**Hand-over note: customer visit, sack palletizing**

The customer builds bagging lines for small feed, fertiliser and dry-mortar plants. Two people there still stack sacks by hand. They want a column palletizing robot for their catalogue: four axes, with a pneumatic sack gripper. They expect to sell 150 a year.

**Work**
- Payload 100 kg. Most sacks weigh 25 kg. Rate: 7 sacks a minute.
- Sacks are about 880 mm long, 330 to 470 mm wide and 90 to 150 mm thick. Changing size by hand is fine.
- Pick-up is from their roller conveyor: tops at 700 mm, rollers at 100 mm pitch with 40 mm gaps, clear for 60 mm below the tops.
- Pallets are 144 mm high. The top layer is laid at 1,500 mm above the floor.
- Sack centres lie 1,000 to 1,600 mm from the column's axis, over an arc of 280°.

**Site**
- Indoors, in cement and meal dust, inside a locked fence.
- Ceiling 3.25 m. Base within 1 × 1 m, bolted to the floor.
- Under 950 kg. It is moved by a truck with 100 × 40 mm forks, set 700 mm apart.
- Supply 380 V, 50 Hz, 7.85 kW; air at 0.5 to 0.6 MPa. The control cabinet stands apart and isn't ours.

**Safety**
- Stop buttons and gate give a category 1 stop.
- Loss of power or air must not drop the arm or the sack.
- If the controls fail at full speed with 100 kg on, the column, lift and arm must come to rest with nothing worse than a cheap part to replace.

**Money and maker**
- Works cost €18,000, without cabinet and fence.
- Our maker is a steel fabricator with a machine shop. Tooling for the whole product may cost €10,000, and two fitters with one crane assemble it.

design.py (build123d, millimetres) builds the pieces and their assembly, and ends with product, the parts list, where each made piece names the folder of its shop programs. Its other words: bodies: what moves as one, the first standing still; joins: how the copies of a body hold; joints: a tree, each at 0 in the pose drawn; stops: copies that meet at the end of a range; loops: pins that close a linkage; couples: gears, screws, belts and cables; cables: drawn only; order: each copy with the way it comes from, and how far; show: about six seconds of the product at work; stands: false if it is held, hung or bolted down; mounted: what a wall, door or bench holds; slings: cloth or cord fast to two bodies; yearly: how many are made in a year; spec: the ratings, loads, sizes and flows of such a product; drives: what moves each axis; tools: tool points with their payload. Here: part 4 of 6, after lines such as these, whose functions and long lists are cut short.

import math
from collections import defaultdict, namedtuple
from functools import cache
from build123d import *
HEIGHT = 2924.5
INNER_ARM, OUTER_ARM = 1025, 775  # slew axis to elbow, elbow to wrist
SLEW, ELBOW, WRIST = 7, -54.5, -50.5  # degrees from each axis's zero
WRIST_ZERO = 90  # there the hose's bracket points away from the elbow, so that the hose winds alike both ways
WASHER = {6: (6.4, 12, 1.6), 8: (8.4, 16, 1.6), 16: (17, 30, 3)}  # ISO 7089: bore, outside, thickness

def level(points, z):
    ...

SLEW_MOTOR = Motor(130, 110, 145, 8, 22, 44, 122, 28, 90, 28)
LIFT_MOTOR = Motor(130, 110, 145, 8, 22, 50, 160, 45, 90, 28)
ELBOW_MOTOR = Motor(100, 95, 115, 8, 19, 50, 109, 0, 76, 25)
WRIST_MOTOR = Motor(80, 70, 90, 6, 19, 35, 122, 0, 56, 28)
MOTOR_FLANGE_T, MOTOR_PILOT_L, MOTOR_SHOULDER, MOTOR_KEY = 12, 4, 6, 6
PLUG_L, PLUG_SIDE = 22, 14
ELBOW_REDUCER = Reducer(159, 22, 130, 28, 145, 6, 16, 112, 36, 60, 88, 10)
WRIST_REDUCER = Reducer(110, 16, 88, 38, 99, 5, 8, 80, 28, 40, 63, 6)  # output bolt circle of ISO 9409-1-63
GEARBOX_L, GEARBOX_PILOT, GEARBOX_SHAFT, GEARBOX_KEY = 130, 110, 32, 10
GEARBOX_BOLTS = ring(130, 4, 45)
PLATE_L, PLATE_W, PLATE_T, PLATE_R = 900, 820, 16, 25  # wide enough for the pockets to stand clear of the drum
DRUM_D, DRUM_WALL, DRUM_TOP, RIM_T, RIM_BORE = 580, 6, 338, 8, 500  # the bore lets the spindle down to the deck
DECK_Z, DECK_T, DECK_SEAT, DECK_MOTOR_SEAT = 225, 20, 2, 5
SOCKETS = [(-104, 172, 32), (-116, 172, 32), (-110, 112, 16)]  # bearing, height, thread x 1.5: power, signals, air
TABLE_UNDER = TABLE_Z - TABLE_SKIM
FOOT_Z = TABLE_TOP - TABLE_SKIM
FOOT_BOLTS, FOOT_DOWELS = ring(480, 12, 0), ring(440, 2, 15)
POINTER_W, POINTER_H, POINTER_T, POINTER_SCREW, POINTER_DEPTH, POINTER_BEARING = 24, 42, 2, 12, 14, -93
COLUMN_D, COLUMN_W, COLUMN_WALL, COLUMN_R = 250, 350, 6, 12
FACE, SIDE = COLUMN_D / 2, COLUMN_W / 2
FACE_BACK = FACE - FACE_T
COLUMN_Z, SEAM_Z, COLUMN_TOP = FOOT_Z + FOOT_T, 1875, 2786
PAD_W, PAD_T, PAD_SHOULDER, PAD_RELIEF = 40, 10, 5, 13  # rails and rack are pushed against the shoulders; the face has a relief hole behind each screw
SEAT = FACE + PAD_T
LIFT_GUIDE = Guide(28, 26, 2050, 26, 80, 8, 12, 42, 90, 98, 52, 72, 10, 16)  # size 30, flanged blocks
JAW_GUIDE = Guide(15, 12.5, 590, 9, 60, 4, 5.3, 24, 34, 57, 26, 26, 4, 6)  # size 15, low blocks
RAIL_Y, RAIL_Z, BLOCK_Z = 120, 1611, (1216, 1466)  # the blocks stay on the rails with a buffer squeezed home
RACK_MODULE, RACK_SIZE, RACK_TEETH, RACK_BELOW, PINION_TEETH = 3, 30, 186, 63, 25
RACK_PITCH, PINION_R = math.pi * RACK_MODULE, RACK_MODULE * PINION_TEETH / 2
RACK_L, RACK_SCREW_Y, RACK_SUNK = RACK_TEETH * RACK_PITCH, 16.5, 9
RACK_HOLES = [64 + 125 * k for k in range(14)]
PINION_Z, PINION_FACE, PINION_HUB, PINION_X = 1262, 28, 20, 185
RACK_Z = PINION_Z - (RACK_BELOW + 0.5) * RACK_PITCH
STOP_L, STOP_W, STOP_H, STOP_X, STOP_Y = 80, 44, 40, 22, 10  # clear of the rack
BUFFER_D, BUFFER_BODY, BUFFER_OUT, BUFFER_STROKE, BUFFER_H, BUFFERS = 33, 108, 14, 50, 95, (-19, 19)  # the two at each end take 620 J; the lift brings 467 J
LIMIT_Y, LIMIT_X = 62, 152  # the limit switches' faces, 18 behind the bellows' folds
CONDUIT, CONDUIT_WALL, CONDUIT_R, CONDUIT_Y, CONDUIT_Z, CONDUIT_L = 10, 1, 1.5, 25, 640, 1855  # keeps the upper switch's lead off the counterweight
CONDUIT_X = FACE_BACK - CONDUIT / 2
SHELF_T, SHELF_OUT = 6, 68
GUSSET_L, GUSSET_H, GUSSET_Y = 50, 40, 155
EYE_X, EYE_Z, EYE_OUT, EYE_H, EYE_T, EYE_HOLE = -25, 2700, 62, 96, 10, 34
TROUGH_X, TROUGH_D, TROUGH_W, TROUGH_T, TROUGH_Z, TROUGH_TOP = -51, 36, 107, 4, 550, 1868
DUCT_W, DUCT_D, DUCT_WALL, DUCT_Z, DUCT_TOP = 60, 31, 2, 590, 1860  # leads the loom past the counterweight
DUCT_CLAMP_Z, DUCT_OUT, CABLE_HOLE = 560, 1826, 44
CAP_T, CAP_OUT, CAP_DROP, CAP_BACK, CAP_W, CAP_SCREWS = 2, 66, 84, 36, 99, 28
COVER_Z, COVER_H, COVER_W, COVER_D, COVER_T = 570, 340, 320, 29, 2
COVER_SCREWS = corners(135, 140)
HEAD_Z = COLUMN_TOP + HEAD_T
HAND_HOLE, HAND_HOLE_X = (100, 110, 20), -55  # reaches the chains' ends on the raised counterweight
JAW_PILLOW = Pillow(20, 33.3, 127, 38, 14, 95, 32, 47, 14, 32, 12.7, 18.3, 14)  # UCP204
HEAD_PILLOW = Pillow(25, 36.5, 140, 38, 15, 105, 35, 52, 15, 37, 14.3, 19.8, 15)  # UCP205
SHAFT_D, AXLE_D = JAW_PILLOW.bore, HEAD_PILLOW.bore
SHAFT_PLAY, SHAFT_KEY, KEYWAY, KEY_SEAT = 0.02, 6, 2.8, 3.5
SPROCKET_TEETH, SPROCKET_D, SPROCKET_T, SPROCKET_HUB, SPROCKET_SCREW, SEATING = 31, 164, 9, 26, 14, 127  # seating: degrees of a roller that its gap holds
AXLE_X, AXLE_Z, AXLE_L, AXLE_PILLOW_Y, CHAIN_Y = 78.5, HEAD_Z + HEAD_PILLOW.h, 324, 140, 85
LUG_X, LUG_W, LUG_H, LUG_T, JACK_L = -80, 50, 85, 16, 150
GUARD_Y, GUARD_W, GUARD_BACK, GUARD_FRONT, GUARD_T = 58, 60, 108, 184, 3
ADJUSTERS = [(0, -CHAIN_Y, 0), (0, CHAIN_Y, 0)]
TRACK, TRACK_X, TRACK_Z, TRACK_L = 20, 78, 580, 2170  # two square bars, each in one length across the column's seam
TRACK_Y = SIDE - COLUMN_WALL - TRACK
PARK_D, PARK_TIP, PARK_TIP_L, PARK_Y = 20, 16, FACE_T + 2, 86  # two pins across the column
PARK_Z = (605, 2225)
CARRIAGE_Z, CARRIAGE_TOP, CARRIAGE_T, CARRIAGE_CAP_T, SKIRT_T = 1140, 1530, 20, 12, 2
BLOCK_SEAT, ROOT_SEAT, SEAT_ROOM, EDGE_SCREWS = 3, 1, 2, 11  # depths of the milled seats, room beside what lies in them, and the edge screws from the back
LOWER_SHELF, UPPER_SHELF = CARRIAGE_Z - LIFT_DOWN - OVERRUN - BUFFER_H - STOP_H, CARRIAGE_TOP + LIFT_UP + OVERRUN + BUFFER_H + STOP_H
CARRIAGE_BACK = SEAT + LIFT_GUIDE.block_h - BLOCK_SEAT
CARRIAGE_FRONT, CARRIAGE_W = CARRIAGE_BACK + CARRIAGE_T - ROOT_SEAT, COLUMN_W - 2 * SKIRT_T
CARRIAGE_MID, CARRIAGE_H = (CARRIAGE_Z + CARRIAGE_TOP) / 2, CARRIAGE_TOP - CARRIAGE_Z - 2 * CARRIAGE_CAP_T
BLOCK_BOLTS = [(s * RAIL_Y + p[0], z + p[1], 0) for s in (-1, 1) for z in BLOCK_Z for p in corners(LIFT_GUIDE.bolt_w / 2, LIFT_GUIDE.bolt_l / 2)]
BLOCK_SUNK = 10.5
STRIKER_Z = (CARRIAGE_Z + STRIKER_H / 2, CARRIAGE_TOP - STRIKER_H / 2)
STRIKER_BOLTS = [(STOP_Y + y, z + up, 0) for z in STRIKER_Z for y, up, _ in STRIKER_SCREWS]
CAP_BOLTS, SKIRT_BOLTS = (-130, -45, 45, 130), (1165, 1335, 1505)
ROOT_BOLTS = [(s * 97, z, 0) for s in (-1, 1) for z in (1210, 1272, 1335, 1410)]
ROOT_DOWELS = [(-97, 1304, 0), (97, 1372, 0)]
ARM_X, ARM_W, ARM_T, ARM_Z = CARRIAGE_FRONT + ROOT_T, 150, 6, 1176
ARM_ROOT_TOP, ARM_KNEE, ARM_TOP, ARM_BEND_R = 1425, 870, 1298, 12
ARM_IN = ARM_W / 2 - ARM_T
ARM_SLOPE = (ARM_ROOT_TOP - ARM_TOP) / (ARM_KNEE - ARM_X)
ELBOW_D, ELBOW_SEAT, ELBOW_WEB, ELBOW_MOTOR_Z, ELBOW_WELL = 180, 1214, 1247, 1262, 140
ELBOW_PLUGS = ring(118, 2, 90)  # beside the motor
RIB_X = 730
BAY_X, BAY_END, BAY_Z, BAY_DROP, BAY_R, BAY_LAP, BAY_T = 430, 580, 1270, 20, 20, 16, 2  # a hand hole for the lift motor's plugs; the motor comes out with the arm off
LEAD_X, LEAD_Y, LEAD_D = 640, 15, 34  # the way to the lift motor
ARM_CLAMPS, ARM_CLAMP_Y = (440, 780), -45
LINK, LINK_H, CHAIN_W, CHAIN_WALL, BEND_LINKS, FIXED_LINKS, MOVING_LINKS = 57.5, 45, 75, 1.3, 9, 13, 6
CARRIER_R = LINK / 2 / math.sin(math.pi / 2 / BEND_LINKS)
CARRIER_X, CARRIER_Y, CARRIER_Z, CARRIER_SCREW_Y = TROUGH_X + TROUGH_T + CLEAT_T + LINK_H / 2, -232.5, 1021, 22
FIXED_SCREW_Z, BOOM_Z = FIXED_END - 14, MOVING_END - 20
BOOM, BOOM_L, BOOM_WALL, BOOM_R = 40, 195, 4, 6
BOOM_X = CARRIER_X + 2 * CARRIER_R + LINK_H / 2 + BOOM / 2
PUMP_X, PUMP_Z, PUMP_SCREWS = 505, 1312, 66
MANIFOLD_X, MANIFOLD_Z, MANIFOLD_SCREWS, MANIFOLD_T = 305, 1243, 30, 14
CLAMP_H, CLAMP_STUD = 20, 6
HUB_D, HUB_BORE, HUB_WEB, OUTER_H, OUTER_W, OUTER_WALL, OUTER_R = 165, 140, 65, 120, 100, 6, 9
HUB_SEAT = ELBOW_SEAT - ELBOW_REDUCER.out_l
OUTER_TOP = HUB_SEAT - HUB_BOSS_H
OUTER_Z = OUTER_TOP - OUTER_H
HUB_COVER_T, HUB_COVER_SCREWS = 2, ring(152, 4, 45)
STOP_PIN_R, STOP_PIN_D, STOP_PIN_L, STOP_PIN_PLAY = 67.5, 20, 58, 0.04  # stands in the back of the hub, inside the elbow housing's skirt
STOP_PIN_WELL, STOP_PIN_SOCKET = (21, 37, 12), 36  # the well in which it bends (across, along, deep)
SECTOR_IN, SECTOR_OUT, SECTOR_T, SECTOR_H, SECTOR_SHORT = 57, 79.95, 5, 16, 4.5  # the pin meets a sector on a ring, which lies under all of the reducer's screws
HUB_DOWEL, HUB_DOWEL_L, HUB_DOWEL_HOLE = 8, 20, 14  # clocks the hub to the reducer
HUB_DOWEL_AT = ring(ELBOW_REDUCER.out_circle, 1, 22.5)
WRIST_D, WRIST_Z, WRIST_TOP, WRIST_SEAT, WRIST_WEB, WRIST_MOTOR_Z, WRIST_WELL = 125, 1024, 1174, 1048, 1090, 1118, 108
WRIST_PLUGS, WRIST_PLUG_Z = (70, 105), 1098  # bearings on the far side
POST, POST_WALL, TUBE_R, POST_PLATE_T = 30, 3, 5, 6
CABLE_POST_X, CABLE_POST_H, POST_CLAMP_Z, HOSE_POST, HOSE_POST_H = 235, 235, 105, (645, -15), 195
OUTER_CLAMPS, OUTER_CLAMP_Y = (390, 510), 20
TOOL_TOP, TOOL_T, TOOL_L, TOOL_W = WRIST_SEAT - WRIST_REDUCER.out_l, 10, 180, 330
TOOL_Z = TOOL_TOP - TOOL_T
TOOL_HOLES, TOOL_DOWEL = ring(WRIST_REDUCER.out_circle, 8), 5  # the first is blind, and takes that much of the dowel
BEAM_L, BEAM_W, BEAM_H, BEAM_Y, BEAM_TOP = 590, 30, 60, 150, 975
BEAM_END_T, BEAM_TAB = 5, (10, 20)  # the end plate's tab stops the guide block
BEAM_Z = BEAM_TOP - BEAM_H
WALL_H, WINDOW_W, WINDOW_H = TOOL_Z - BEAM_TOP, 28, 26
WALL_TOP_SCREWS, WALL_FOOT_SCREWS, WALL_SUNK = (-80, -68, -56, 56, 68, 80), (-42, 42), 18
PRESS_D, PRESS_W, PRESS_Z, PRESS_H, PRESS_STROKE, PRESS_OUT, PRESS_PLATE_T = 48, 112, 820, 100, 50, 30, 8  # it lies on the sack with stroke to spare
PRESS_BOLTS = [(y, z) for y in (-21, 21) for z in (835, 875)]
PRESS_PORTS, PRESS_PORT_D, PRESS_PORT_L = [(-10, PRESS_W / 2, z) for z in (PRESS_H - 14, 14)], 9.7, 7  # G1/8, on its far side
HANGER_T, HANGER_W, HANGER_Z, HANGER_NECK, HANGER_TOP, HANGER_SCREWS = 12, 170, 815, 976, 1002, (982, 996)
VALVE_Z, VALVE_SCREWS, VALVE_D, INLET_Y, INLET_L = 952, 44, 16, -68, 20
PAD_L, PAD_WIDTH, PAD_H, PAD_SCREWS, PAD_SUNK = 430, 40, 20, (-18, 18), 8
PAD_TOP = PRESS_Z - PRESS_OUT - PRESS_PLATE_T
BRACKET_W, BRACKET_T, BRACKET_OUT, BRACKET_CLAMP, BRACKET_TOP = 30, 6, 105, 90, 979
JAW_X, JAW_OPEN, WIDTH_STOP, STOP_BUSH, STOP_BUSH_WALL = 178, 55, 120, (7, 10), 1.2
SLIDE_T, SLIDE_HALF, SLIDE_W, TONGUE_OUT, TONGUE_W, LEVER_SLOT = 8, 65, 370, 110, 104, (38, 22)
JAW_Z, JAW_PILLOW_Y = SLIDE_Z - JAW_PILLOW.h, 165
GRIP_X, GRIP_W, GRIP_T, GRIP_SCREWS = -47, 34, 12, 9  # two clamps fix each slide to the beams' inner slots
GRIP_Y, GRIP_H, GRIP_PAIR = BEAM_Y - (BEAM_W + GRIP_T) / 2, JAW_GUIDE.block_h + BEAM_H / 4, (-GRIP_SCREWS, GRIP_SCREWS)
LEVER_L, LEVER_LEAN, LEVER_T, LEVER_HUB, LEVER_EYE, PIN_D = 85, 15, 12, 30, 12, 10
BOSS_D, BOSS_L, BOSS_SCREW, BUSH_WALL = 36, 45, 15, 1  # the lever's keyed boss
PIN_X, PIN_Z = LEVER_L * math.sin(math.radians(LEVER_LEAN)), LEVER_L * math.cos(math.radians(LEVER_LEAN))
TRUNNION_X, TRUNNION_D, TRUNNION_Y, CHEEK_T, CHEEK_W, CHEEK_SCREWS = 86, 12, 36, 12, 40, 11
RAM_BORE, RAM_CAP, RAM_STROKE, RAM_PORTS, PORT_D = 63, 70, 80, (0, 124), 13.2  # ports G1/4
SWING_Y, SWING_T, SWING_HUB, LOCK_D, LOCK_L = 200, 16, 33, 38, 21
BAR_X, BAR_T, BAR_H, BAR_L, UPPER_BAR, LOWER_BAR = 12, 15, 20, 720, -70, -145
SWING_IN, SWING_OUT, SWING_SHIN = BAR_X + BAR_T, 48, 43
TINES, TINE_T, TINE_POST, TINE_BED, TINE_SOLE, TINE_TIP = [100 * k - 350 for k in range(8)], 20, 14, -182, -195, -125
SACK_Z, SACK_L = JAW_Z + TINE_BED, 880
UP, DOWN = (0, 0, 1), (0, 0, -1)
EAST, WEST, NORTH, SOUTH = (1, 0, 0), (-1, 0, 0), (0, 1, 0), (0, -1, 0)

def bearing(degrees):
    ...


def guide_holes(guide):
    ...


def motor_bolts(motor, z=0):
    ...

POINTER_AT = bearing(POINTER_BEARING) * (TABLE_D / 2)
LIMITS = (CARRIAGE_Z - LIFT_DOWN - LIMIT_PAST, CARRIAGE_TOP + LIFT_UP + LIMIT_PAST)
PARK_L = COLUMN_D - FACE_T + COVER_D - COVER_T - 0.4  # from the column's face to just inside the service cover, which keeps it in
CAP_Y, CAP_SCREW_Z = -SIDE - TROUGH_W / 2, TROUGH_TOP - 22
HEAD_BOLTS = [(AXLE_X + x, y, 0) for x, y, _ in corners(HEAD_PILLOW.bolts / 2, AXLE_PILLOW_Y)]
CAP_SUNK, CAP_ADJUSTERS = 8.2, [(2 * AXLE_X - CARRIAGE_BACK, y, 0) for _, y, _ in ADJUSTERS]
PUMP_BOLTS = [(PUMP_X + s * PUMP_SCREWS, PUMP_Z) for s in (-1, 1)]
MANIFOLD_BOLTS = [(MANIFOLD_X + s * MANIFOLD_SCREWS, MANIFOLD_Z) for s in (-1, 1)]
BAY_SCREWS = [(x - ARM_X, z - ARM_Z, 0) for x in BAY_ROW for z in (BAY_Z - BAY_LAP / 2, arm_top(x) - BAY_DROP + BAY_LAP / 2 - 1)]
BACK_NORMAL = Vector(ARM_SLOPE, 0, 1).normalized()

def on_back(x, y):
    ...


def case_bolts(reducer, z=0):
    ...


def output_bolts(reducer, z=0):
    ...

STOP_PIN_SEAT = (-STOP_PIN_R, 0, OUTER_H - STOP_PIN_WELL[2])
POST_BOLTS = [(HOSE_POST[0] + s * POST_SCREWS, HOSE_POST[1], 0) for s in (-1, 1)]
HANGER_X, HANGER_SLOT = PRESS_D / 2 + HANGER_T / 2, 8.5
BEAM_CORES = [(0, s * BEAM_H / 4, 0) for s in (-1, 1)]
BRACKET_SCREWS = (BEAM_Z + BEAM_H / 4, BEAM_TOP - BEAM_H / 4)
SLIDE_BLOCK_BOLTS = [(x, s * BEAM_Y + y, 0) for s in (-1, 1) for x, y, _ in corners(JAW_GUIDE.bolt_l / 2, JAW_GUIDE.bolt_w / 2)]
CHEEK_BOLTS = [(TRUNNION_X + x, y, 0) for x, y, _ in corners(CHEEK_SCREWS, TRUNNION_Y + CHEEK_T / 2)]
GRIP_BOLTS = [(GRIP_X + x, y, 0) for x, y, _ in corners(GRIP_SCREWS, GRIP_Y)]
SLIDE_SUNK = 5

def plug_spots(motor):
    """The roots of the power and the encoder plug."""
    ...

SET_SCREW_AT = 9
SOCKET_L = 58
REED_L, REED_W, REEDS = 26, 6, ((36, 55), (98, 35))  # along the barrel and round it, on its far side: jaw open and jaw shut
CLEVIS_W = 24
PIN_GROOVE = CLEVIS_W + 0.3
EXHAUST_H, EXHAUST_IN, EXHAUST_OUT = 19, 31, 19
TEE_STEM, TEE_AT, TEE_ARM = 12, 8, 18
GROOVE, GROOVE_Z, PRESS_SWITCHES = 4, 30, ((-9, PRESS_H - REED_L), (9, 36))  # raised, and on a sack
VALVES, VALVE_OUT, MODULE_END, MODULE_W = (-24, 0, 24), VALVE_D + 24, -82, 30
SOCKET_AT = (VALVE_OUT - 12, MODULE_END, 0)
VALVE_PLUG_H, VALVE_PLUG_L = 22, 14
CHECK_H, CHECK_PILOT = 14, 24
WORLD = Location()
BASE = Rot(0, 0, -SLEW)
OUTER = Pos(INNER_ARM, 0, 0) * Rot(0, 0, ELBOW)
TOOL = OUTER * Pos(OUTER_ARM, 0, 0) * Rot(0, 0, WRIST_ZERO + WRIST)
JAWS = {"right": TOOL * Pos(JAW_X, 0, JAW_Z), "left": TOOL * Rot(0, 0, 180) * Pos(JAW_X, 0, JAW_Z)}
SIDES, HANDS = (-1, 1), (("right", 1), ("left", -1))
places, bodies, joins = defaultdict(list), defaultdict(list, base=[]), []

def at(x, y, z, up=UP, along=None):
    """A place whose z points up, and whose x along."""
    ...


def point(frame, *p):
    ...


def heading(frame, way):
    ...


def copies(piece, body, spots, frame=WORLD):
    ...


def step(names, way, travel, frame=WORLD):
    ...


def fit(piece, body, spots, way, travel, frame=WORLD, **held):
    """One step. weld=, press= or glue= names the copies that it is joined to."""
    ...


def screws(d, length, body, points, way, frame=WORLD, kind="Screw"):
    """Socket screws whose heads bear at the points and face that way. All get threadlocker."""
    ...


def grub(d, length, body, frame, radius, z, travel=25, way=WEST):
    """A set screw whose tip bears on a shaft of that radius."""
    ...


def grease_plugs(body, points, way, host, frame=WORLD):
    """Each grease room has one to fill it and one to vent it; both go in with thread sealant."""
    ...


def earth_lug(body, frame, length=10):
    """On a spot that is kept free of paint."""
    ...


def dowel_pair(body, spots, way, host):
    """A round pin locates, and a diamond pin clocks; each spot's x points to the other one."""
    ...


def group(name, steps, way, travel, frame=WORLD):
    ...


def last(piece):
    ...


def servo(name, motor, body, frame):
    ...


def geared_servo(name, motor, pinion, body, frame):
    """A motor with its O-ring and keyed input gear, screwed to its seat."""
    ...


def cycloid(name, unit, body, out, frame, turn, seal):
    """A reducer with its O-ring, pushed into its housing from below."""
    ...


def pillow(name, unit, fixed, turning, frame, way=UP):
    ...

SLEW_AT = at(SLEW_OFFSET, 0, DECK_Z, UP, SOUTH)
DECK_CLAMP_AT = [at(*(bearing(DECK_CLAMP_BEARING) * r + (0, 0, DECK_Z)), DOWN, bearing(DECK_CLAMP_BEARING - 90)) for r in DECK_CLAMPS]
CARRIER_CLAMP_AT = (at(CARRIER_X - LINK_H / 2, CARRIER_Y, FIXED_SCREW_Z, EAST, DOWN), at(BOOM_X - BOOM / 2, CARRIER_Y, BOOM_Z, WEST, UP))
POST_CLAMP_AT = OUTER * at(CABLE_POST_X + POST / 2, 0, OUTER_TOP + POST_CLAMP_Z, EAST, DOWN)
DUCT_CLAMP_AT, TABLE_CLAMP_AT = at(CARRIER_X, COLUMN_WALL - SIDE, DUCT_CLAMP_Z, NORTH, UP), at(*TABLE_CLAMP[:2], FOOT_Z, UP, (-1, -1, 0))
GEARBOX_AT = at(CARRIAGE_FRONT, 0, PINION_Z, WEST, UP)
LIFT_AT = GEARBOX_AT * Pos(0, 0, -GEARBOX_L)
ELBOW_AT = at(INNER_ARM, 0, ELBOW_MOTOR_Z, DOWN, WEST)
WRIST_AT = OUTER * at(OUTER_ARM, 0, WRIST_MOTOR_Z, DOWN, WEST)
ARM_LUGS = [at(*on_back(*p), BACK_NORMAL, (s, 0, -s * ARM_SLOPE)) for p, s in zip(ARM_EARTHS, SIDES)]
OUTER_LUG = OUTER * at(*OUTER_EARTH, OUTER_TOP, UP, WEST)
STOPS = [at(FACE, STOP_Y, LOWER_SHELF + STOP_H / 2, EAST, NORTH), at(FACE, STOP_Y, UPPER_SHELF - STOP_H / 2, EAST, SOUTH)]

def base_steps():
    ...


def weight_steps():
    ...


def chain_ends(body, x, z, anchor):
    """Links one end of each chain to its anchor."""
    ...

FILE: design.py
def column_steps():
    """The column is fitted out lying on its back. The chains are linked to the weight on the bench, and drawn ahead of it through the foot and out at the head; they are laid
    over the sprockets and linked to the carriage before the column is hoisted, while the lift's brake holds both."""
    foot, face, lower, upper, head = ([f"{name}-1"] for name in ("Column foot", "Column face", "Lower column", "Upper column", "Head plate"))
    rails, rack = [at(SEAT, s * RAIL_Y, RAIL_Z, EAST, (0, 0, -s)) for s in SIDES], at(SEAT, -PINION_R, RACK_Z, EAST, UP)
    steps = [
        fit("Column foot", "column", [Pos(0, 0, FOOT_Z)], UP, 50),
        fit("Lower column", "column", [Pos(0, 0, COLUMN_Z)], UP, 50, weld=foot),
        fit("Cable duct", "column", [Pos(CARRIER_X, COLUMN_WALL - SIDE, DUCT_Z)], UP, 1320, weld=lower),
        fit("Upper column", "column", [Pos(0, 0, SEAM_Z)], UP, 50, weld=lower),
        fit("Weight track", "column", [Pos(s * TRACK_X, s * (TRACK_Y + TRACK / 2), TRACK_Z) for s in SIDES], UP, TRACK_L + 100, weld=lower + upper),
        *group("column face", [fit("Column face", "column", [at(FACE_BACK, 0, COLUMN_Z, EAST)], EAST, 200, weld=foot + lower + upper),
                               fit("Lead conduit", "column", [Pos(CONDUIT_X, CONDUIT_Y, CONDUIT_Z)], WEST, 30, weld=face)], EAST, 200),
        fit("Rail pad", "column", [r * Pos(0, 0, -PAD_T) for r in rails], EAST, 200, weld=face),
        fit("Rack pad", "column", [rack * Pos(0, RACK_SCREW_Y, -PAD_T)], EAST, 200, weld=face),
        fit("Bellows shelf", "column", [Pos(FACE, 0, LOWER_SHELF - SHELF_T)], EAST, 200, weld=face),
        fit("Bellows shelf", "column", [Pos(FACE, 0, UPPER_SHELF)], EAST, 200, weld=face),
        *[fit("Lift stop", "column", [stop], EAST, 200, weld=face + [f"Bellows shelf-{k}"]) for k, stop in enumerate(STOPS, 1)],
        fit("Shelf gusset", "column", [at(FACE, s * GUSSET_Y - SHELF_T / 2, LOWER_SHELF - SHELF_T, NORTH) for s in SIDES], EAST, 200, weld=face + ["Bellows shelf-1"]),
        fit("Shelf gusset", "column", [at(FACE, s * GUSSET_Y + SHELF_T / 2, UPPER_SHELF + SHELF_T, SOUTH) for s in SIDES], EAST, 200, weld=face + ["Bellows shelf-2"]),
        *[fit("Lifting eye", "column", [at(EYE_X - s * EYE_T / 2, s * SIDE, EYE_Z, (s, 0, 0), (0, s, 0))], (0, s, 0), 120, weld=upper) for s in SIDES],
        fit("Chain trough", "column", [Pos(TROUGH_X, -SIDE, TROUGH_Z)], SOUTH, 120, weld=lower),
        fit("Chain cleat", "column", [at(TROUGH_X + TROUGH_T, CARRIER_Y, FIXED_SCREW_Z, EAST)], EAST, 60, weld=["Chain trough-1"]),
        fit("Head plate", "column", [Pos(0, 0, COLUMN_TOP)], UP, 50, weld=upper + face),
        fit("Jack lug", "column", [at(LUG_X, s * AXLE_PILLOW_Y, HEAD_Z, EAST) for s in SIDES], UP, 50, weld=head),
        fit("Sprocket guard", "column", [Pos(GUARD_BACK, GUARD_Y, HEAD_Z)], UP, 140, weld=head),
        fit("Sprocket guard", "column", [at(GUARD_BACK, GUARD_Y + GUARD_W, HEIGHT, DOWN)], UP, 140, weld=head + ["Sprocket guard-1"]),
        fit("Conduit bush", "column", [at(CONDUIT_X, CONDUIT_Y, CONDUIT_Z, DOWN)], DOWN, 320, press=["Lead conduit-1"]),
        {"put": copies("Conduit bush", "column", [Pos(CONDUIT_X, CONDUIT_Y, CONDUIT_Z + CONDUIT_L)]), "path": [[0, 0, 20], [HAND_HOLE_X - CONDUIT_X, 0, 0], [0, 0, 320]]},
        fit("Lift rail", "column", rails, EAST, 200),
        *[screws(8, 25, "column", level(guide_holes(LIFT_GUIDE), LIFT_GUIDE.h - LIFT_GUIDE.sunk), UP, r) for r in rails],
        fit("Rack", "column", [rack], EAST, 200),
        screws(8, 30, "column", [(x, RACK_SCREW_Y, RACK_SIZE - RACK_SUNK) for x in RACK_HOLES], UP, rack),
    ]
    joins.append(["Conduit bush-2", "Lead conduit-1", "press"])
    for z in BLOCK_Z[::-1]:  # run on over the rails' lower ends
        clear = RAIL_Z - (LIFT_GUIDE.length + LIFT_GUIDE.block_l) / 2 - 2 - z
        steps.append({"put": copies("Lift block", "carriage", [at(SEAT, s * RAIL_Y, z, EAST, UP) for s in SIDES]), "path": [[0, 0, clear], [200, 0, 0]]})
    for k, stop in enumerate(STOPS, 1):
        seat = stop * at(0, STOP_H / 2, STOP_X, NORTH)
        steps.append(fit("Buffer", "column", [Pos(x, 0, 0) for x in BUFFERS], UP, BUFFER_BODY + 15, seat, glue=[f"Lift stop-{k}"]))  # screwed in with threadlocker
    steps += [fit(piece, "column", [at(x, LIMIT_Y, z, EAST) for z in LIMITS], EAST, 200) for piece, x in (("Proximity switch", LIMIT_X), ("Switch nut", FACE))]
    steps += weight_steps() + [fit("Parking pin", "column", [at(FACE_BACK, s * PARK_Y, PARK_Z[0], EAST) for s in SIDES], WEST, PARK_L + 20)]
    steps += head_steps() + carriage_steps() + [chain_ends("carriage", 2 * AXLE_X, CARRIAGE_TOP, "Chain adjuster")]
    pointer = at(*(POINTER_AT + (0, 0, TABLE_UNDER + POINTER_SCREW)), POINTER_AT.normalized(), bearing(POINTER_BEARING + 90))
    return group("column", steps, UP, 60) + [
        *[{"put": copies("Screw M12x35", "column", [Pos(x, y, COLUMN_Z)]), "path": [[0, 0, 50], [x, y, 0]]} for x, y, _ in FOOT_BOLTS],  # from the side, as the carriage hangs over some
        fit("Zero pointer", "column", [WORLD], UP, 40, pointer),
        screws(5, 10, "column", [(0, 0, POINTER_T)], UP, pointer),
        {"put": copies("Cable clamp", "column", [DUCT_CLAMP_AT]), "path": [[0, 150, 0], [-200, 0, 0]]},  # through the hatch
        fit("Column grommet", "column", [at(CARRIER_X, -SIDE, DUCT_OUT, SOUTH)], SOUTH, 30),
        fit("Cover spacer", "column", [at(-FACE, y, COVER_Z + z, WEST) for y, z, _ in COVER_SCREWS], WEST, 150),
        fit("Service cover", "column", [at(-FACE - COVER_D, 0, COVER_Z, EAST)], WEST, 150),
        screws(6, 35, "column", [(-FACE - COVER_D, y, COVER_Z + z) for y, z, _ in COVER_SCREWS], WEST),
    ]


def head_steps():
    steps = [fit("Sprocket axle", "head axle", [at(AXLE_X, 0, AXLE_Z, NORTH, UP)], UP, 50)]
    for s in SIDES:
        wheel = at(AXLE_X, s * CHAIN_Y, AXLE_Z, (0, -s, 0), UP)
        steps += [fit("Sprocket", "head axle", [WORLD], DOWN, 120, wheel), *[grub(6, 12, "head axle", wheel, AXLE_D / 2, SPROCKET_SCREW, way=way) for way in (WEST, NORTH)]]
        steps += pillow("Head pillow", HEAD_PILLOW, "column", "head axle", at(AXLE_X, s * AXLE_PILLOW_Y, AXLE_Z, (0, s, 0), (-s, 0, 0)))
    return group("head axle", steps, UP, 220) + [
        screws(10, 30, "column", level(HEAD_BOLTS, HEAD_Z + HEAD_PILLOW.base), UP),
        fit("Nut M16", "column", [at(LUG_X, s * AXLE_PILLOW_Y, AXLE_Z, WEST) for s in SIDES], WEST, 90),
        fit(f"Bolt M16x{JACK_L}", "column", [at(AXLE_X - HEAD_PILLOW.r - JACK_L, s * AXLE_PILLOW_Y, AXLE_Z, WEST) for s in SIDES], WEST, JACK_L + 15),
    ]


def carriage_steps():
    pinion = at(PINION_X, 0, PINION_Z, WEST, SOUTH)
    gearbox = copies("Lift gearbox", "carriage", [GEARBOX_AT]) + copies("Lift gearbox input", "lift rotor", [GEARBOX_AT])
    gearbox += copies("Lift gearbox output", "pinion", [at(CARRIAGE_FRONT, 0, PINION_Z, WEST, SOUTH)])
    steps = [
        fit("Carriage plate", "carriage", [at(CARRIAGE_BACK, 0, CARRIAGE_MID, EAST)], EAST, 50),
        *group("lift gearbox", [{"put": gearbox}, fit("Lift pinion", "pinion", [pinion], WEST, 80), grub(8, 10, "pinion", pinion, GEARBOX_SHAFT / 2, SET_SCREW_AT, 80)], EAST, 100),
        screws(8, 25, "carriage", level(GEARBOX_BOLTS, CARRIAGE_T - ROOT_SEAT - BLOCK_SEAT), UP, GEARBOX_AT),
        step(servo("Lift", LIFT_MOTOR, "carriage", LIFT_AT), EAST, 80),
        screws(8, 25, "carriage", motor_bolts(LIFT_MOTOR, -MOTOR_FLANGE_T), DOWN, LIFT_AT),
        *dowel_pair("carriage", [at(CARRIAGE_FRONT, *a[:2], EAST, (0, b[0] - a[0], b[1] - a[1])) for a, b in (ROOT_DOWELS, ROOT_DOWELS[::-1])], EAST, "Carriage plate-1"),
        fit("Striker", "carriage", [at(CARRIAGE_BACK, STOP_Y, z, WEST) for z in STRIKER_Z], WEST, 30),
        screws(10, 30, "carriage", [(CARRIAGE_FRONT - BLOCK_SUNK, y, z) for y, z, _ in STRIKER_BOLTS], EAST),
    ]
    for cap in (at(CARRIAGE_BACK, 0, CARRIAGE_Z + CARRIAGE_CAP_T, DOWN), at(CARRIAGE_BACK, 0, CARRIAGE_TOP - CARRIAGE_CAP_T)):
        steps += [fit("Carriage cap", "carriage", [WORLD], UP, 40, cap), screws(8, 20, "carriage", [(EDGE_SCREWS, y, CARRIAGE_CAP_T - CAP_SUNK) for y in CAP_BOLTS], UP, cap)]
    adjusters = [Pos(2 * AXLE_X, y, CARRIAGE_TOP) for _, y, _ in ADJUSTERS]  # with their lock nuts
    steps = group("carriage", steps + [fit("Nut M12", "carriage", adjusters, UP, 40), fit("Chain adjuster", "carriage", adjusters, UP, 60)], EAST, 400)
    steps.append(screws(10, 20, "carriage", [(CARRIAGE_FRONT - BLOCK_SUNK, y, z) for y, z, _ in BLOCK_BOLTS], EAST))
    for s in SIDES:
        steps += [fit("Carriage skirt", "carriage", [at(CARRIAGE_BACK, s * (SIDE - SKIRT_T / 2) + SKIRT_T / 2, CARRIAGE_MID, SOUTH)], (0, s, 0), 200),
                  screws(5, 10, "carriage", [(CARRIAGE_BACK + EDGE_SCREWS, s * SIDE, z) for z in SKIRT_BOLTS], (0, s, 0))]
    return steps


def inner_arm_steps():
    root, floor, sides, housing = ["Arm root-1"], ["Arm floor-1"], ["Arm near side-1", "Arm far side-1"], ["Elbow housing-1"]
    weldment = [
        fit("Arm root", "carriage", [at(CARRIAGE_FRONT, 0, PINION_Z, EAST)], EAST, 50),
        fit("Arm floor", "carriage", [Pos(ARM_X, 0, ARM_Z)], DOWN, 50, weld=root),
        fit("Arm near side", "carriage", [at(ARM_X, -ARM_IN, ARM_Z, SOUTH)], SOUTH, 80, weld=root + floor),
        fit("Arm far side", "carriage", [at(ARM_X, ARM_W / 2, ARM_Z, SOUTH)], NORTH, 80, weld=root + floor),
        fit("Arm rib", "carriage", [at(RIB_X, 0, ARM_Z + ARM_T, EAST)], UP, 300, weld=floor + sides),
        fit("Elbow housing", "carriage", [Pos(INNER_ARM, 0, ARM_Z)], EAST, 100, weld=floor + sides),
        fit("Arm back", "carriage", [Pos(ARM_KNEE, 0, ARM_TOP)], UP, 200, weld=root + sides + housing),
        fit("Chain boom", "carriage", [at(BOOM_X, -ARM_W / 2, BOOM_Z, SOUTH)], SOUTH, 80, weld=sides[:1]),
    ]
    pump, cover = [Pos(PUMP_X, -ARM_W / 2, PUMP_Z)], at(ARM_X, ARM_W / 2 + BAY_T, ARM_Z, SOUTH)
    seat = Pos(INNER_ARM, 0, ELBOW_SEAT)
    return group("inner arm", weldment, EAST, 420) + [
        screws(12, 35, "carriage", [(ARM_X, y, z) for y, z, _ in ROOT_BOLTS], EAST),
        *cycloid("Elbow", ELBOW_REDUCER, "carriage", "outer arm", seat, ELBOW, "Elbow O-ring"),
        fit("Elbow stop", "carriage", [at(0, 0, -ELBOW_REDUCER.flange_t, DOWN)], DOWN, 40, seat),
        screws(6, 40, "carriage", case_bolts(ELBOW_REDUCER, -ELBOW_REDUCER.flange_t - SECTOR_T), DOWN, seat),
        *geared_servo("Elbow", ELBOW_MOTOR, "Elbow input gear", "carriage", ELBOW_AT),
        grease_plugs("carriage", level(ELBOW_PLUGS, ELBOW_MOTOR_Z), UP, "Elbow housing-1", Pos(INNER_ARM, 0, 0)),
        fit("Motor cover", "carriage", [cover], NORTH, 80),
        screws(6, 8, "carriage", BAY_SCREWS, DOWN, cover, "Button screw"),
        step([copies(piece, "carriage", pump)[0] for piece in ("Lubricator", "Lubricator tank", "Lubricator cap")], SOUTH, 250),
        screws(6, 10, "carriage", [(x, -ARM_W / 2 - 3, z) for x, z in PUMP_BOLTS], SOUTH),
        fit("Oil manifold", "carriage", [Pos(MANIFOLD_X, -ARM_W / 2, MANIFOLD_Z)], SOUTH, 250),
        screws(5, 20, "carriage", [(x, -ARM_W / 2 - MANIFOLD_T, z) for x, z in MANIFOLD_BOLTS], SOUTH),
        *[one for lug in ARM_LUGS for one in earth_lug("carriage", lug, 8)],
        fit("Arm grommet", "carriage", [at(*on_back(LEAD_X, LEAD_Y), BACK_NORMAL, NORTH)], BACK_NORMAL, 40),
        *[fit(piece, "carriage", [at(*on_back(x, ARM_CLAMP_Y), BACK_NORMAL, (1, 0, -ARM_SLOPE))], BACK_NORMAL, 30) for piece, x in zip(("Cable clamp", "Cable clamp 24"), ARM_CLAMPS)],
    ]


CABLE_POST_TOP, HOSE_POST_TOP = OUTER_TOP + CABLE_POST_H + POST_PLATE_T, OUTER_TOP + HOSE_POST_H + 2 * POST_PLATE_T

def outer_arm_steps():
    body, tube = "outer arm", ["Outer arm tube-1"]
    weldment = [
        fit("Outer arm tube", body, [Pos(0, 0, OUTER_Z + OUTER_H / 2)], UP, 50, OUTER),
        fit("Elbow hub", body, [Pos(0, 0, OUTER_Z)], WEST, 60, OUTER, weld=tube),
        fit("Wrist housing", body, [Pos(OUTER_ARM, 0, WRIST_Z)], EAST, 60, OUTER, weld=tube),
        fit("Cable post", body, [Pos(CABLE_POST_X, 0, OUTER_TOP)], UP, 50, OUTER, weld=tube),
        fit("Post cap", body, [Pos(CABLE_POST_X, 0, CABLE_POST_TOP - POST_PLATE_T)], UP, 50, OUTER, weld=["Cable post-1"]),
        fit("Elbow stop pin", body, [Pos(*STOP_PIN_SEAT)], UP, 70, OUTER * Pos(0, 0, OUTER_Z - STOP_PIN_SOCKET + STOP_PIN_L / 2), glue=["Elbow hub-1"]),  # retaining compound, after painting
    ]
    hose_post = [
        fit("Post foot", body, [Pos(*HOSE_POST, OUTER_TOP)], UP, 50, OUTER),
        fit("Hose post", body, [Pos(*HOSE_POST, OUTER_TOP + POST_PLATE_T)], UP, 50, OUTER, weld=["Post foot-1"]),
        fit("Hose post cap", body, [Pos(*HOSE_POST, HOSE_POST_TOP - POST_PLATE_T)], UP, 50, OUTER, weld=["Hose post-1"]),
    ]
    clamps = [Pos(CABLE_POST_X, 0, CABLE_POST_TOP)] + [Pos(x, OUTER_CLAMP_Y, OUTER_TOP) for x in OUTER_CLAMPS]
    pin = fit(f"Dowel {HUB_DOWEL}x{HUB_DOWEL_L}", body, [Pos(*HUB_DOWEL_AT[0][:2], HUB_SEAT - HUB_DOWEL_L / 2)], DOWN, 30, OUTER, press=["Elbow reducer output-1"])
    return [pin] + group("outer arm", weldment, DOWN, 400) + [
        screws(10, 80, body, output_bolts(ELBOW_REDUCER, HUB_SEAT - HUB_WEB), DOWN, OUTER),
        fit("Hub cover", body, [Pos(0, 0, OUTER_Z - HUB_COVER_T)], DOWN, 40, OUTER),
        screws(5, 10, body, level(HUB_COVER_SCREWS, OUTER_Z - HUB_COVER_T), DOWN, OUTER),
        *cycloid("Wrist", WRIST_REDUCER, body, "gripper", OUTER * Pos(OUTER_ARM, 0, WRIST_SEAT), WRIST_ZERO + WRIST, "Wrist O-ring"),
        screws(5, 25, body, case_bolts(WRIST_REDUCER, WRIST_SEAT - WRIST_REDUCER.flange_t), DOWN, OUTER * Pos(OUTER_ARM, 0, 0)),
        *geared_servo("Wrist", WRIST_MOTOR, "Wrist input gear", body, WRIST_AT),
        *[grease_plugs(body, [bearing(a) * (WRIST_D / 2 - 0.5)], bearing(a), "Wrist housing-1", OUTER * Pos(OUTER_ARM, 0, WRIST_PLUG_Z)) for a in WRIST_PLUGS],
        *group("hose post", hose_post, UP, 100),
        screws(6, 12, body, level(POST_BOLTS, OUTER_TOP + POST_PLATE_T), UP, OUTER),
        fit("Cable clamp 24", body, [at(*HOSE_POST, HOSE_POST_TOP, UP, NORTH)], UP, 30, OUTER),
        fit("Cable clamp 20", body, clamps, UP, 30, OUTER),
        fit("Cable clamp 20", body, [WORLD], UP, 30, POST_CLAMP_AT),
        *earth_lug(body, OUTER_LUG, 8),
        fit("Dowel 6x18", "gripper", [Pos(*TOOL_HOLES[0][:2], TOOL_TOP - TOOL_DOWEL)], DOWN, 30, TOOL, press=["Wrist reducer output-1"]),
        fit("Tool plate", "gripper", [Pos(0, 0, TOOL_Z)], DOWN, 40, TOOL),
        screws(6, 20, "gripper", level(TOOL_HOLES[1:], TOOL_Z), DOWN, TOOL),
    ]


def beam_steps(s):
    """A beam with its slot nuts, rail, two guide blocks, their stops and a wall."""
    body, y = "gripper", s * BEAM_Y
    under, floor = TOOL * at(0, y, BEAM_Z, DOWN), JAW_GUIDE.h - JAW_GUIDE.sunk
    holes = [x for x, _, _ in guide_holes(JAW_GUIDE)]
    stops = [x for x in holes if abs(x) == WIDTH_STOP]
    steps = [
        fit("Beam", body, [at(0, y, BEAM_TOP - BEAM_H / 2, EAST)], UP, 50, TOOL),
        fit("Slot nut M4", body, [Pos(x, 0, 0) for x in holes], EAST, BEAM_L, under),
        fit("Slot nut M6", body, [Pos(x, y, BEAM_TOP) for x in WALL_FOOT_SCREWS], EAST, BEAM_L, TOOL),
        *[fit("Slot nut M6", body, [at(0, 0, z - BRACKET_TOP, EAST) for z in BRACKET_SCREWS], NORTH, BEAM_L, BRACKET_AT) for _ in range(s < 0)],
        *[fit("Double slot nut", f"{side} slide", [at(k * (JAW_X + GRIP_X), y - s * BEAM_W / 2, BEAM_Z + BEAM_H / 4, (0, -s, 0))], (k, 0, 0), 200, TOOL) for side, k in HANDS],
        fit("Jaw rail", body, [WORLD], UP, 40, under),
        screws(4, 12, body, [(x, 0, floor) for x in holes if x not in stops], UP, under),
        *[fit("Jaw block", f"{side} slide", [Pos(k * JAW_X, 0, 0)], (k, 0, 0), 180, under) for side, k in HANDS],
        fit("Stop bush", body, [Pos(x, 0, floor) for x in stops], UP, 30, under),
        screws(4, 25, body, [(x, 0, floor + STOP_BUSH[1]) for x in stops], UP, under),
        fit("Frame wall", body, [Pos(0, y, BEAM_TOP)], UP, 40, TOOL),
        screws(6, 25, body, [(x, y, TOOL_Z - WALL_SUNK) for x in WALL_FOOT_SCREWS], UP, TOOL),
    ]
    for k in SIDES:
        end = TOOL * at(k * BEAM_L / 2, y, BEAM_TOP - BEAM_H / 2, (k, 0, 0), (0, k, 0))
        steps += [fit("Beam end", body, [WORLD], UP, 30, end), screws(8, 20, body, level(BEAM_CORES, BEAM_END_T), UP, end, "Button screw")]
    return group("near beam" if s < 0 else "far beam", steps, (0, s, 0), 100, TOOL) + [
        screws(5, 40, body, [(HANGER_X, y + s * BEAM_W / 2, z) for z in HANGER_SCREWS], (0, s, 0), TOOL)]


RAM_AT, PORT_Z = at(TRUNNION_X, 0, PIN_Z, EAST), PIN_Z + RAM_CAP / 2 + 1
EXHAUSTS = [Pos(TRUNNION_X + x, 0, PORT_Z + up) for x, up in zip(RAM_PORTS, (CHECK_H, 0))]  # on the closing and the opening port


def ram_fittings(side):
    """Where the check valve, the pilot tee and the two switches stand on a jaw's cylinder; pilot and switches face the gripper's far side."""
    s = dict(HANDS)[side]
    switches = [RAM_AT * Rot(0, 0, 90 - s * (90 - angle)) * Pos(RAM_BORE / 2 + 2, 0, z) for z, angle in REEDS]
    return at(TRUNNION_X + RAM_PORTS[0], 0, PORT_Z, UP, (s, 0, 0)), EXHAUSTS[1] * at(-EXHAUST_IN, 0, EXHAUST_H, WEST, (0, -s, 0)), switches


def jaw_steps(side):
    frame, slide, jaw, barrel = JAWS[side], f"{side} slide", f"{side} jaw", f"{side} barrel"
    lean, under, (check, tee, switches) = (PIN_X, 0, PIN_Z), JAW_PILLOW.h, ram_fittings(side)
    lever, top = frame * at(0, 0, 0, SOUTH, lean), under + SLIDE_T
    ram = [
        {"put": copies("Jaw cylinder", barrel, [RAM_AT], frame) + copies("Jaw piston", f"{side} rod", [RAM_AT], frame) + copies("Jaw switch", barrel, switches, frame)},
        fit("Check valve", barrel, [check], UP, 30, frame),
        fit("Exhaust valve", barrel, EXHAUSTS, UP, 30, frame),
        fit("Silencer", barrel, [v * at(EXHAUST_OUT, 0, EXHAUST_H, EAST) for v in EXHAUSTS], EAST, 20, frame),
        fit("Pilot tee", barrel, [tee], WEST, 20, frame, press=[last("Exhaust valve")]),
    ]
    for s in SIDES:
        cheek = [fit("Trunnion cheek", slide, [at(TRUNNION_X, s * (TRUNNION_Y + CHEEK_T / 2) + CHEEK_T / 2, top, SOUTH)], UP, 30, frame),
                 fit("Trunnion bush", slide, [at(TRUNNION_X, s * TRUNNION_Y, PIN_Z, (0, s, 0))], (0, -s, 0), 30, frame, press=[last("Trunnion cheek")])]
        ram += group(f"{side} {'near' if s < 0 else 'far'} cheek", cheek, (0, s, 0), 30, frame)
    ram += [
        fit("Slide plate", slide, [Pos(0, 0, under)], DOWN, 30, frame),
        fit("Width clamp", slide, [at(GRIP_X, s * GRIP_Y + GRIP_T / 2, top, SOUTH) for s in SIDES], UP, 30, frame),
        screws(6, 20, slide, level(CHEEK_BOLTS + GRIP_BOLTS, under), DOWN, frame),
    ]
    crank = [
        fit("Lever boss", jaw, [WORLD], UP, 50, lever),
        fit("Jaw lever", jaw, [Pos(0, 0, -LEVER_T / 2)], UP, 50, lever, weld=[last("Lever boss")]),
        fit("Lever bush", jaw, [Pos(LEVER_L, 0, -LEVER_T / 2)], UP, 30, lever, press=[last("Jaw lever")]),
    ]
    shaft = [
        fit("Jaw shaft", jaw, [WORLD], UP, 50, lever),
        fit("Key 6x6x45", jaw, [at(SHAFT_D / 2 - KEY_SEAT, 0, 0, EAST, UP)], EAST, 20, lever),
        *group(f"{side} lever", crank, UP, 260, lever),
        grub(6, 8, jaw, lever, SHAFT_D / 2, BOSS_SCREW),
        *[one for s in SIDES for one in pillow("Pillow", JAW_PILLOW, slide, jaw, frame * at(0, s * JAW_PILLOW_Y, 0, (0, -s, 0), (-s, 0, 0)), DOWN)],
    ]
    inner, heel = BAR_X - TINE_POST, LOWER_BAR + BAR_H / 2
    comb = [
        fit("Lower bar", jaw, [Pos(BAR_X, 0, LOWER_BAR)], EAST, 50, frame),
        fit("Tine", jaw, [at(0, y + TINE_T / 2, 0, SOUTH) for y in TINES], DOWN, 130, frame),
        screws(6, 35, jaw, [(BAR_X + BAR_T / 2, y, heel) for y in TINES], UP, frame),
        fit("Upper bar", jaw, [Pos(BAR_X, 0, UPPER_BAR)], EAST, 50, frame),
        screws(6, 25, jaw, [(inner, y, UPPER_BAR) for y in TINES], WEST, frame),
    ]
    steps = group(f"{side} cylinder", ram, DOWN, 200, frame) + [screws(4, 8, slide, level(SLIDE_BLOCK_BOLTS, under + SLIDE_SUNK), DOWN, frame)]
    steps += [screws(6, 20, slide, [(GRIP_X + x, s * (GRIP_Y - GRIP_T / 2), top + GRIP_H) for x in GRIP_PAIR], (0, -s, 0), frame) for s in SIDES]  # slackened to set the width
    steps += group(f"{side} shaft", shaft, DOWN, 200, frame)
    for s in SIDES:
        feet = [(k * JAW_PILLOW.bolts / 2, s * JAW_PILLOW_Y, top) for k in SIDES]
        steps += [fit("Lock nut M10", slide, [Pos(*p) for p in feet], (0, s, 0), 60, frame), screws(10, 35, slide, level(feet, under - JAW_PILLOW.base), DOWN, frame),
                  fit("Swing arm", jaw, [at(0, s * SWING_Y + SWING_T / 2, 0, SOUTH)], (0, s, 0), 40, frame),
                  fit("Locking sleeve", jaw, [at(0, s * (SWING_Y - SWING_T / 2), 0, (0, s, 0))], (0, s, 0), 40, frame, press=[last("Swing arm"), last("Jaw shaft")])]
    pin = frame * at(PIN_X, -CLEVIS_W / 2, PIN_Z, NORTH)
    steps += [fit("Clevis pin", f"{side} rod", [WORLD], DOWN, 40, pin), fit("E-clip", f"{side} rod", [Pos(0, 0, PIN_GROOVE) * Rot(0, 0, 90)], SOUTH, 30, pin)]
    steps += group(f"{side} comb", comb, WEST, 25, frame)
    for z, out, length in ((UPPER_BAR, SWING_OUT, 45), (LOWER_BAR, SWING_SHIN, 40)):
        steps += [screws(6, length, jaw, [(BAR_X, s * SWING_Y, z) for s in SIDES], WEST, frame), fit("Lock nut M6", jaw, [at(out, s * SWING_Y, z, EAST) for s in SIDES], EAST, 30, frame)]
    return steps


BRACKET_AT = TOOL * at(0, -BEAM_Y - BEAM_W / 2, BRACKET_TOP, UP, SOUTH)
HANGER_FACE = PRESS_D / 2 + HANGER_T
VALVE_AT = TOOL * Pos(HANGER_FACE, 0, VALVE_Z)
VALVE_PLUG_AT = VALVE_AT * at(*SOCKET_AT, SOUTH, WEST)
FLOW_AT = [at(x, y, PRESS_Z + z, NORTH, WEST) for x, y, z in PRESS_PORTS]


def gripper_steps():
    body, face, pad_seat = "gripper", HANGER_FACE, PAD_TOP - PAD_H + PAD_SUNK - WASHER[6][2]
    press = copies("Press cylinder", "press body", [Pos(0, 0, PRESS_Z)], TOOL) + copies("Press piston", "press", [Pos(0, 0, PRESS_Z)], TOOL)
    press += copies("Press switch", "press body", [Pos(x, -PRESS_W / 2, PRESS_Z + z) for x, z in PRESS_SWITCHES], TOOL)
    steps = [
        fit("Press hanger", body, [at(PRESS_D / 2, 0, HANGER_Z, EAST)], EAST, 50, TOOL),
        step(press, WEST, 60, TOOL),
        fit("Washer M8", "press body", [at(face, y, z, EAST) for y, z in PRESS_BOLTS], EAST, 30, TOOL),
        screws(8, 25, "press body", [(face + WASHER[8][2], y, z) for y, z in PRESS_BOLTS], EAST, TOOL),  # slackened to set the height
        fit("Flow control", "press body", FLOW_AT, NORTH, 20, TOOL),
        fit("Press pad", "press", [Pos(0, 0, PAD_TOP - PAD_H)], DOWN, 40, TOOL),
        fit("Washer M6", "press", [Pos(0, y, pad_seat) for y in PAD_SCREWS], DOWN, 30, TOOL),
        screws(6, 20, "press", [(0, y, pad_seat) for y in PAD_SCREWS], DOWN, TOOL),
        fit("Valve block", body, [WORLD], EAST, 50, VALVE_AT),
        screws(5, 25, body, [(face + VALVE_D, s * VALVE_SCREWS, VALVE_Z) for s in SIDES], EAST, TOOL),
        fit("Valve plug", body, [WORLD], UP, 15, VALVE_PLUG_AT),
        *beam_steps(-1), *beam_steps(1),
        fit("Hose bracket", body, [WORLD], EAST, 60, BRACKET_AT),
        fit("Washer M6", body, [at(BRACKET_T, 0, z - BRACKET_TOP, EAST) for z in BRACKET_SCREWS], EAST, 30, BRACKET_AT),
        screws(6, 16, body, [(BRACKET_T + WASHER[6][2], 0, z - BRACKET_TOP) for z in BRACKET_SCREWS], EAST, BRACKET_AT),
        fit("Cable clamp 24", body, [Pos(BRACKET_CLAMP, 0, 0)], UP, 30, BRACKET_AT),
        *jaw_steps("right"), *jaw_steps("left"),
    ]
    return group("gripper", steps, DOWN, 100) + [screws(6, 25, body, [(x, s * BEAM_Y, TOOL_TOP) for s in SIDES for x in WALL_TOP_SCREWS], UP, TOOL)]


def cover_steps():
    carrier = [CARRIER_Y + s * CARRIER_SCREW_Y for s in SIDES]
    return [
        fit("Lower bellows", "carriage", [Pos(0, 0, LOWER_SHELF)], EAST, 120, glue=["Bellows shelf-1", "Carriage cap-1"]),
        fit("Upper bellows", "carriage", [Pos(0, 0, CARRIAGE_TOP)], EAST, 120, glue=["Bellows shelf-2", "Carriage cap-2"]),
        {"put": copies("Energy chain", "carriage", [at(CARRIER_X, CARRIER_Y, CARRIER_Z, SOUTH)]), "path": [[0, 0, -60], [30, 0, 0], [0, -120, 0]]},
        screws(4, 6, "column", [(CARRIER_X - LINK_H / 2 + CHAIN_WALL, y, FIXED_SCREW_Z) for y in carrier], EAST),
        screws(4, 6, "carriage", [(BOOM_X - BOOM / 2 - CHAIN_WALL, y, BOOM_Z) for y in carrier], WEST),
        *[fit("Cable clamp", body, [WORLD], UP, 50, clamp) for body, clamp in zip(("column", "carriage"), CARRIER_CLAMP_AT)],
        fit("Duct cap", "column", [Pos(TROUGH_X, CAP_Y, TROUGH_TOP)], UP, 120),
        screws(4, 6, "column", [(TROUGH_X - CAP_T, CAP_Y + s * CAP_SCREWS, CAP_SCREW_Z) for s in SIDES], WEST),
        {"put": copies("Sack", "sack", [Pos(0, 0, SACK_Z)], TOOL), "from": heading(TOOL, NORTH), "travel": 900},
    ]


order = base_steps() + column_steps() + inner_arm_steps() + outer_arm_steps() + gripper_steps() + cover_steps()


# ================================================================ cables and hoses
def way(body, p, direction, frame=WORLD):
    return body, point(frame, *p), heading(frame, direction).normalized()


LEADS = (6, 8, 6, 8, 6, 7, 4.5, 8, 4)  # round the loom's core


def lay(first, final, r):
    """The leads of those seats side by side on a circle, each as (degrees, radius)."""
    leads = LEADS[first - 1:final]
    return {first + k: (360 * (sum(leads[:k]) + d / 2) / sum(leads), r) for k, d in enumerate(leads)}


SEATS = {0: (0, 0)} | lay(1, 9, 9.5) | {10 + k: (20 * k, 16) for k in range(3)}
PAST_LIFT, PAST_ELBOW = SEATS | lay(2, 8, 7.9), SEATS | lay(4, 8, 5.9)  # the loom closes up where leads have left it


def strand(path, seat):
    """One lead of a loom: seat 0 is its core, seats 1 to 9 lie round that, and the others are tied on outside."""
    across, before, points = path[0][2].cross(Vector(1, 0.3, 0.1)).normalized(), path[0][2], []
    for k, (body, p, direction) in enumerate(path):
        angle, r = (SEATS if k < TO_LIFT else PAST_LIFT if k < TO_ELBOW else PAST_ELBOW)[seat]
        if (hinge := before.cross(direction)).length > 1e-6:
            across = across.rotate(Axis((0, 0, 0), hinge), before.get_angle(direction))
        points.append((body, p + across.rotate(Axis((0, 0, 0), direction), angle) * r, direction))
        before = direction
    return points


def backward(path):
    return [(body, p, -direction) for body, p, direction in path[::-1]]


def cable(d, finish, *parts):
    return {"d": d, "finish": finish, "through": [list(p) for part in parts for p in part]}


def from_socket(k, rise=0):
    angle, z, _ = SOCKETS[k]
    return [way("base", bearing(angle) * (DRUM_D / 2 - 12) + (0, 0, z + rise), -bearing(angle))]


def to_socket(k, rise=0):
    return backward(from_socket(k, rise))


# The loom hangs in a loop under the deck: over 0.9 m of it between two clamps take the slew's twist, 180 degrees a metre at most.
SLEW_LOOP = [
    way("base", (0, 0, CLAMP_H), EAST, DECK_CLAMP_AT[0]), way("base", (-200, 30, 150), (0.1, 1, -0.9)), way("base", (-150, 105, 60), (1, 0.5, -0.6)),
    way("base", (-45, 70, 55), (1, -1, 0.6)), way("base", (0, 0, DECK_Z - 8), UP), way("column", (0, 0, COLUMN_Z), UP),
]


def down_sleeve(k):
    """From the clamp on the turntable to the second one under the deck, tied to the loom."""
    x, side = 5 * k - 5, bearing(210 - 120 * k) * 2.6
    held = (0, side.X, CLAMP_H + side.Y)
    return [way("column", held, EAST, TABLE_CLAMP_AT), way("column", (x - 20, 60, FOOT_Z + 60), (0.3, -1, 0.2)), *backward(strand(SLEW_LOOP, 10 + k)[2:]),
            way("base", (x - 160, 25, 150), (0, -1, 0.9)), way("base", held, WEST, DECK_CLAMP_AT[1])]


def to_floor(k, y):
    angle, z, _ = SOCKETS[k]
    out = bearing(angle)
    return [way("base", out * (DRUM_D / 2 + SOCKET_L) + (0, 0, z), out), way("base", (y - 15, -PLATE_W / 2 - 40, z / 2), (-0.3, -0.2, -1), BASE),
            way("base", (y - 75, -PLATE_W / 2 - 55, 11), WEST, BASE)]


def into_plug(body, frame, motor, k, direction=WEST):
    """Ends in the motor's power (0) or encoder (1) plug, straight or from behind."""
    root = plug_spots(motor)[k]
    return [way(body, root + ((PLUG_L, 0, 0) if direction == WEST else (PLUG_L - 10, 0, -11 + 3.5 * k)), direction, frame)]


def in_carrier(body, turn):
    a = math.radians(turn)
    return way(body, (CARRIER_X + CARRIER_R * (1 - math.cos(a)), CARRIER_Y, CARRIER_Z - CARRIER_R * math.sin(a)), (math.sin(a), 0, -math.cos(a)))


def in_arm_clamp(x):
    return way("carriage", on_back(x, ARM_CLAMP_Y) + BACK_NORMAL * CLAMP_H, (1, 0, -ARM_SLOPE))


DUCT_Y = COLUMN_WALL - SIDE + (DUCT_D - DUCT_WALL) / 2
TO_ARM = SLEW_LOOP + [
    way("column", (CARRIER_X / 2, -75, 470), (0, -1, 0.3)), way("column", (0, 0, CLAMP_H), EAST, DUCT_CLAMP_AT),
    way("column", (CARRIER_X, DUCT_Y, DUCT_Z), UP), way("column", (CARRIER_X, DUCT_Y, DUCT_OUT - 33), UP), way("column", (CARRIER_X, COLUMN_WALL / 2 - SIDE, DUCT_OUT), (0, -1, 0.6)),
    way("column", (CARRIER_X, -206, DUCT_OUT + 4), (0, -1, -0.35)), way("column", (-5, 0, CLAMP_H), EAST, CARRIER_CLAMP_AT[0]),
    in_carrier("column", 0), in_carrier("column", 60), in_carrier("carriage", 120), in_carrier("carriage", 180),
    way("carriage", (5, 0, CLAMP_H), EAST, CARRIER_CLAMP_AT[1]), way("carriage", (330, -180, 1420), (0.25, 1, 0)),
    way("carriage", (365, -75, 1418), (0.8, 1, -0.05)), in_arm_clamp(ARM_CLAMPS[0]),
]
TRUNK = TO_ARM + [
    in_arm_clamp(ARM_CLAMPS[1]),
    way("carriage", (835, -10, 1410), UP), way("carriage", (845, 10, 1520), UP), way("carriage", (852, -45, 1585), SOUTH), way("carriage", (828, -105, 1480), DOWN),
    way("carriage", (890, -95, 1385), EAST), way("carriage", (1010, -85, 1450), (1, -0.1, 0.6)),
    way("outer arm", (CABLE_POST_X, 0, CABLE_POST_TOP + CLAMP_H), EAST, OUTER), way("outer arm", (CABLE_POST_X + 50, 5, CABLE_POST_TOP - 40), DOWN, OUTER),
    way("outer arm", (0, 0, CLAMP_H), EAST, POST_CLAMP_AT),
    *[way("outer arm", (x, OUTER_CLAMP_Y, OUTER_TOP + CLAMP_H), EAST, OUTER) for x in OUTER_CLAMPS],
]
TO_LIFT, TO_ELBOW = len(TO_ARM), len(TO_ARM) + 1  # how many of the trunk's points their leads follow
HOSE = [  # 0.9 m of it hangs between post and bracket, a seventh more than the wrist needs at any angle
    way("outer arm", (HOSE_POST[0] - 85, 2, OUTER_TOP + 16), EAST, OUTER), way("outer arm", (HOSE_POST[0] - 45, 0, OUTER_TOP + 70), (0.15, 0, 1), OUTER),
    way("outer arm", (HOSE_POST[0] - 28, 36, HOSE_POST_TOP - 28), (0.2, 0.1, 1), OUTER),
    *[way("outer arm", (HOSE_POST[0], HOSE_POST[1] + y, HOSE_POST_TOP + CLAMP_H), SOUTH, OUTER) for y in (7, -7)],
    way("outer arm", (HOSE_POST[0] + 70, -120, 1315), (0.5, -0.7, -0.5), OUTER), way("outer arm", (HOSE_POST[0] + 200, -265, 1195), (0.65, -0.55, -0.5), OUTER),
    way("gripper", (-50, -450, 1078), (0.55, -0.4, -0.75), TOOL), way("gripper", (5, -435, 1018), (0.35, 0.8, -0.5), TOOL),
    way("gripper", (BRACKET_CLAMP + 10, 0, CLAMP_H), WEST, BRACKET_AT), way("gripper", (BRACKET_CLAMP - 14, 0, CLAMP_H), WEST, BRACKET_AT),
]


UNDER_PLATE = TOOL_Z - WINDOW_H / 2
TO_INLET = [way("gripper", (-26, -98, 975), (-0.3, 1, -0.9), TOOL), way("gripper", (-INLET_L, INLET_Y, 0), EAST, VALVE_AT)]
TO_VALVE_PLUG = [way("gripper", (16, -112, 966), (0.7, 0.3, -1), TOOL), way("gripper", (VALVE_PLUG_L, 0, VALVE_PLUG_H), WEST, VALVE_PLUG_AT)]


def from_hose(x):
    return [way("gripper", (BRACKET_CLAMP - 14, x, CLAMP_H), WEST, BRACKET_AT), *[way("gripper", (x, s * BEAM_W / 2 - BEAM_Y, UNDER_PLATE), NORTH, TOOL) for s in SIDES]]


def to_lift(k):
    y = LEAD_Y + 12 * k - 6
    return [way("carriage", (LEAD_X - 55, y - 15, 1385), (1, 0.3, 0)), way("carriage", on_back(LEAD_X, y), -BACK_NORMAL), way("carriage", (LEAD_X - 35, y, 1295 - 10 * k), (-1, 0, 0.2)),
            *[way("carriage", (555, y, 1338), (-1, 0, 0.2))] * (1 - k)] + into_plug("carriage", LIFT_AT, LIFT_MOTOR, k, UP)


def to_elbow(k):
    y = -ARM_W / 2 - 12 - 9 * k
    return [way("carriage", (822, y + 4, 1330), (0.6, -0.5, -0.7)), way("carriage", (838, y, 1275), DOWN), way("carriage", (870, y, 1222), EAST), way("carriage", (902, y, 1300), UP),
            way("carriage", (905, -30, 1345 + 30 * k), (0.4, 1, 0.2))] + into_plug("carriage", ELBOW_AT, ELBOW_MOTOR, k)


def to_wrist(k):
    return [way("outer arm", (HOSE_POST[0] - 35, 32 + 8 * k, OUTER_TOP + 22), (1, 0, 0.2), OUTER)] + into_plug("outer arm", WRIST_AT, WRIST_MOTOR, k)


def to_slew(k):
    return from_socket(k, -8) + [way("base", (30, -175, DECK_Z - 85 - 40 * k), (1, 0.4, -0.3))] + into_plug("base", SLEW_AT, SLEW_MOTOR, k)


def jaw_tube(side, k):
    """Closes (0) or opens (1) a jaw."""
    s, frame = dict(HANDS)[side], JAWS[side]
    x, y = HANGER_FACE + VALVE_D + 12, VALVES[s < 0] + 5 - 10 * k
    start = [way("gripper", (x, y, VALVE_Z + 24), UP, TOOL), way("gripper", (x + s * 25, y, UNDER_PLATE + 4), (s, 0, 0), TOOL),
             way("gripper", (s * (135 + 20 * k), -35 - 50 * k, UNDER_PLATE), (s, -0.2, -0.1), TOOL)]
    if k == 0:
        return start + [way(f"{side} barrel", (-EXHAUST_IN, 0, EXHAUST_H), EAST, frame * EXHAUSTS[0])]
    return start + [way(f"{side} slide", (110, -s * 80, 138), (1, s * 0.2, 0), frame), way(f"{side} barrel", (TEE_ARM, 0, TEE_AT), WEST, frame * ram_fittings(side)[1])]
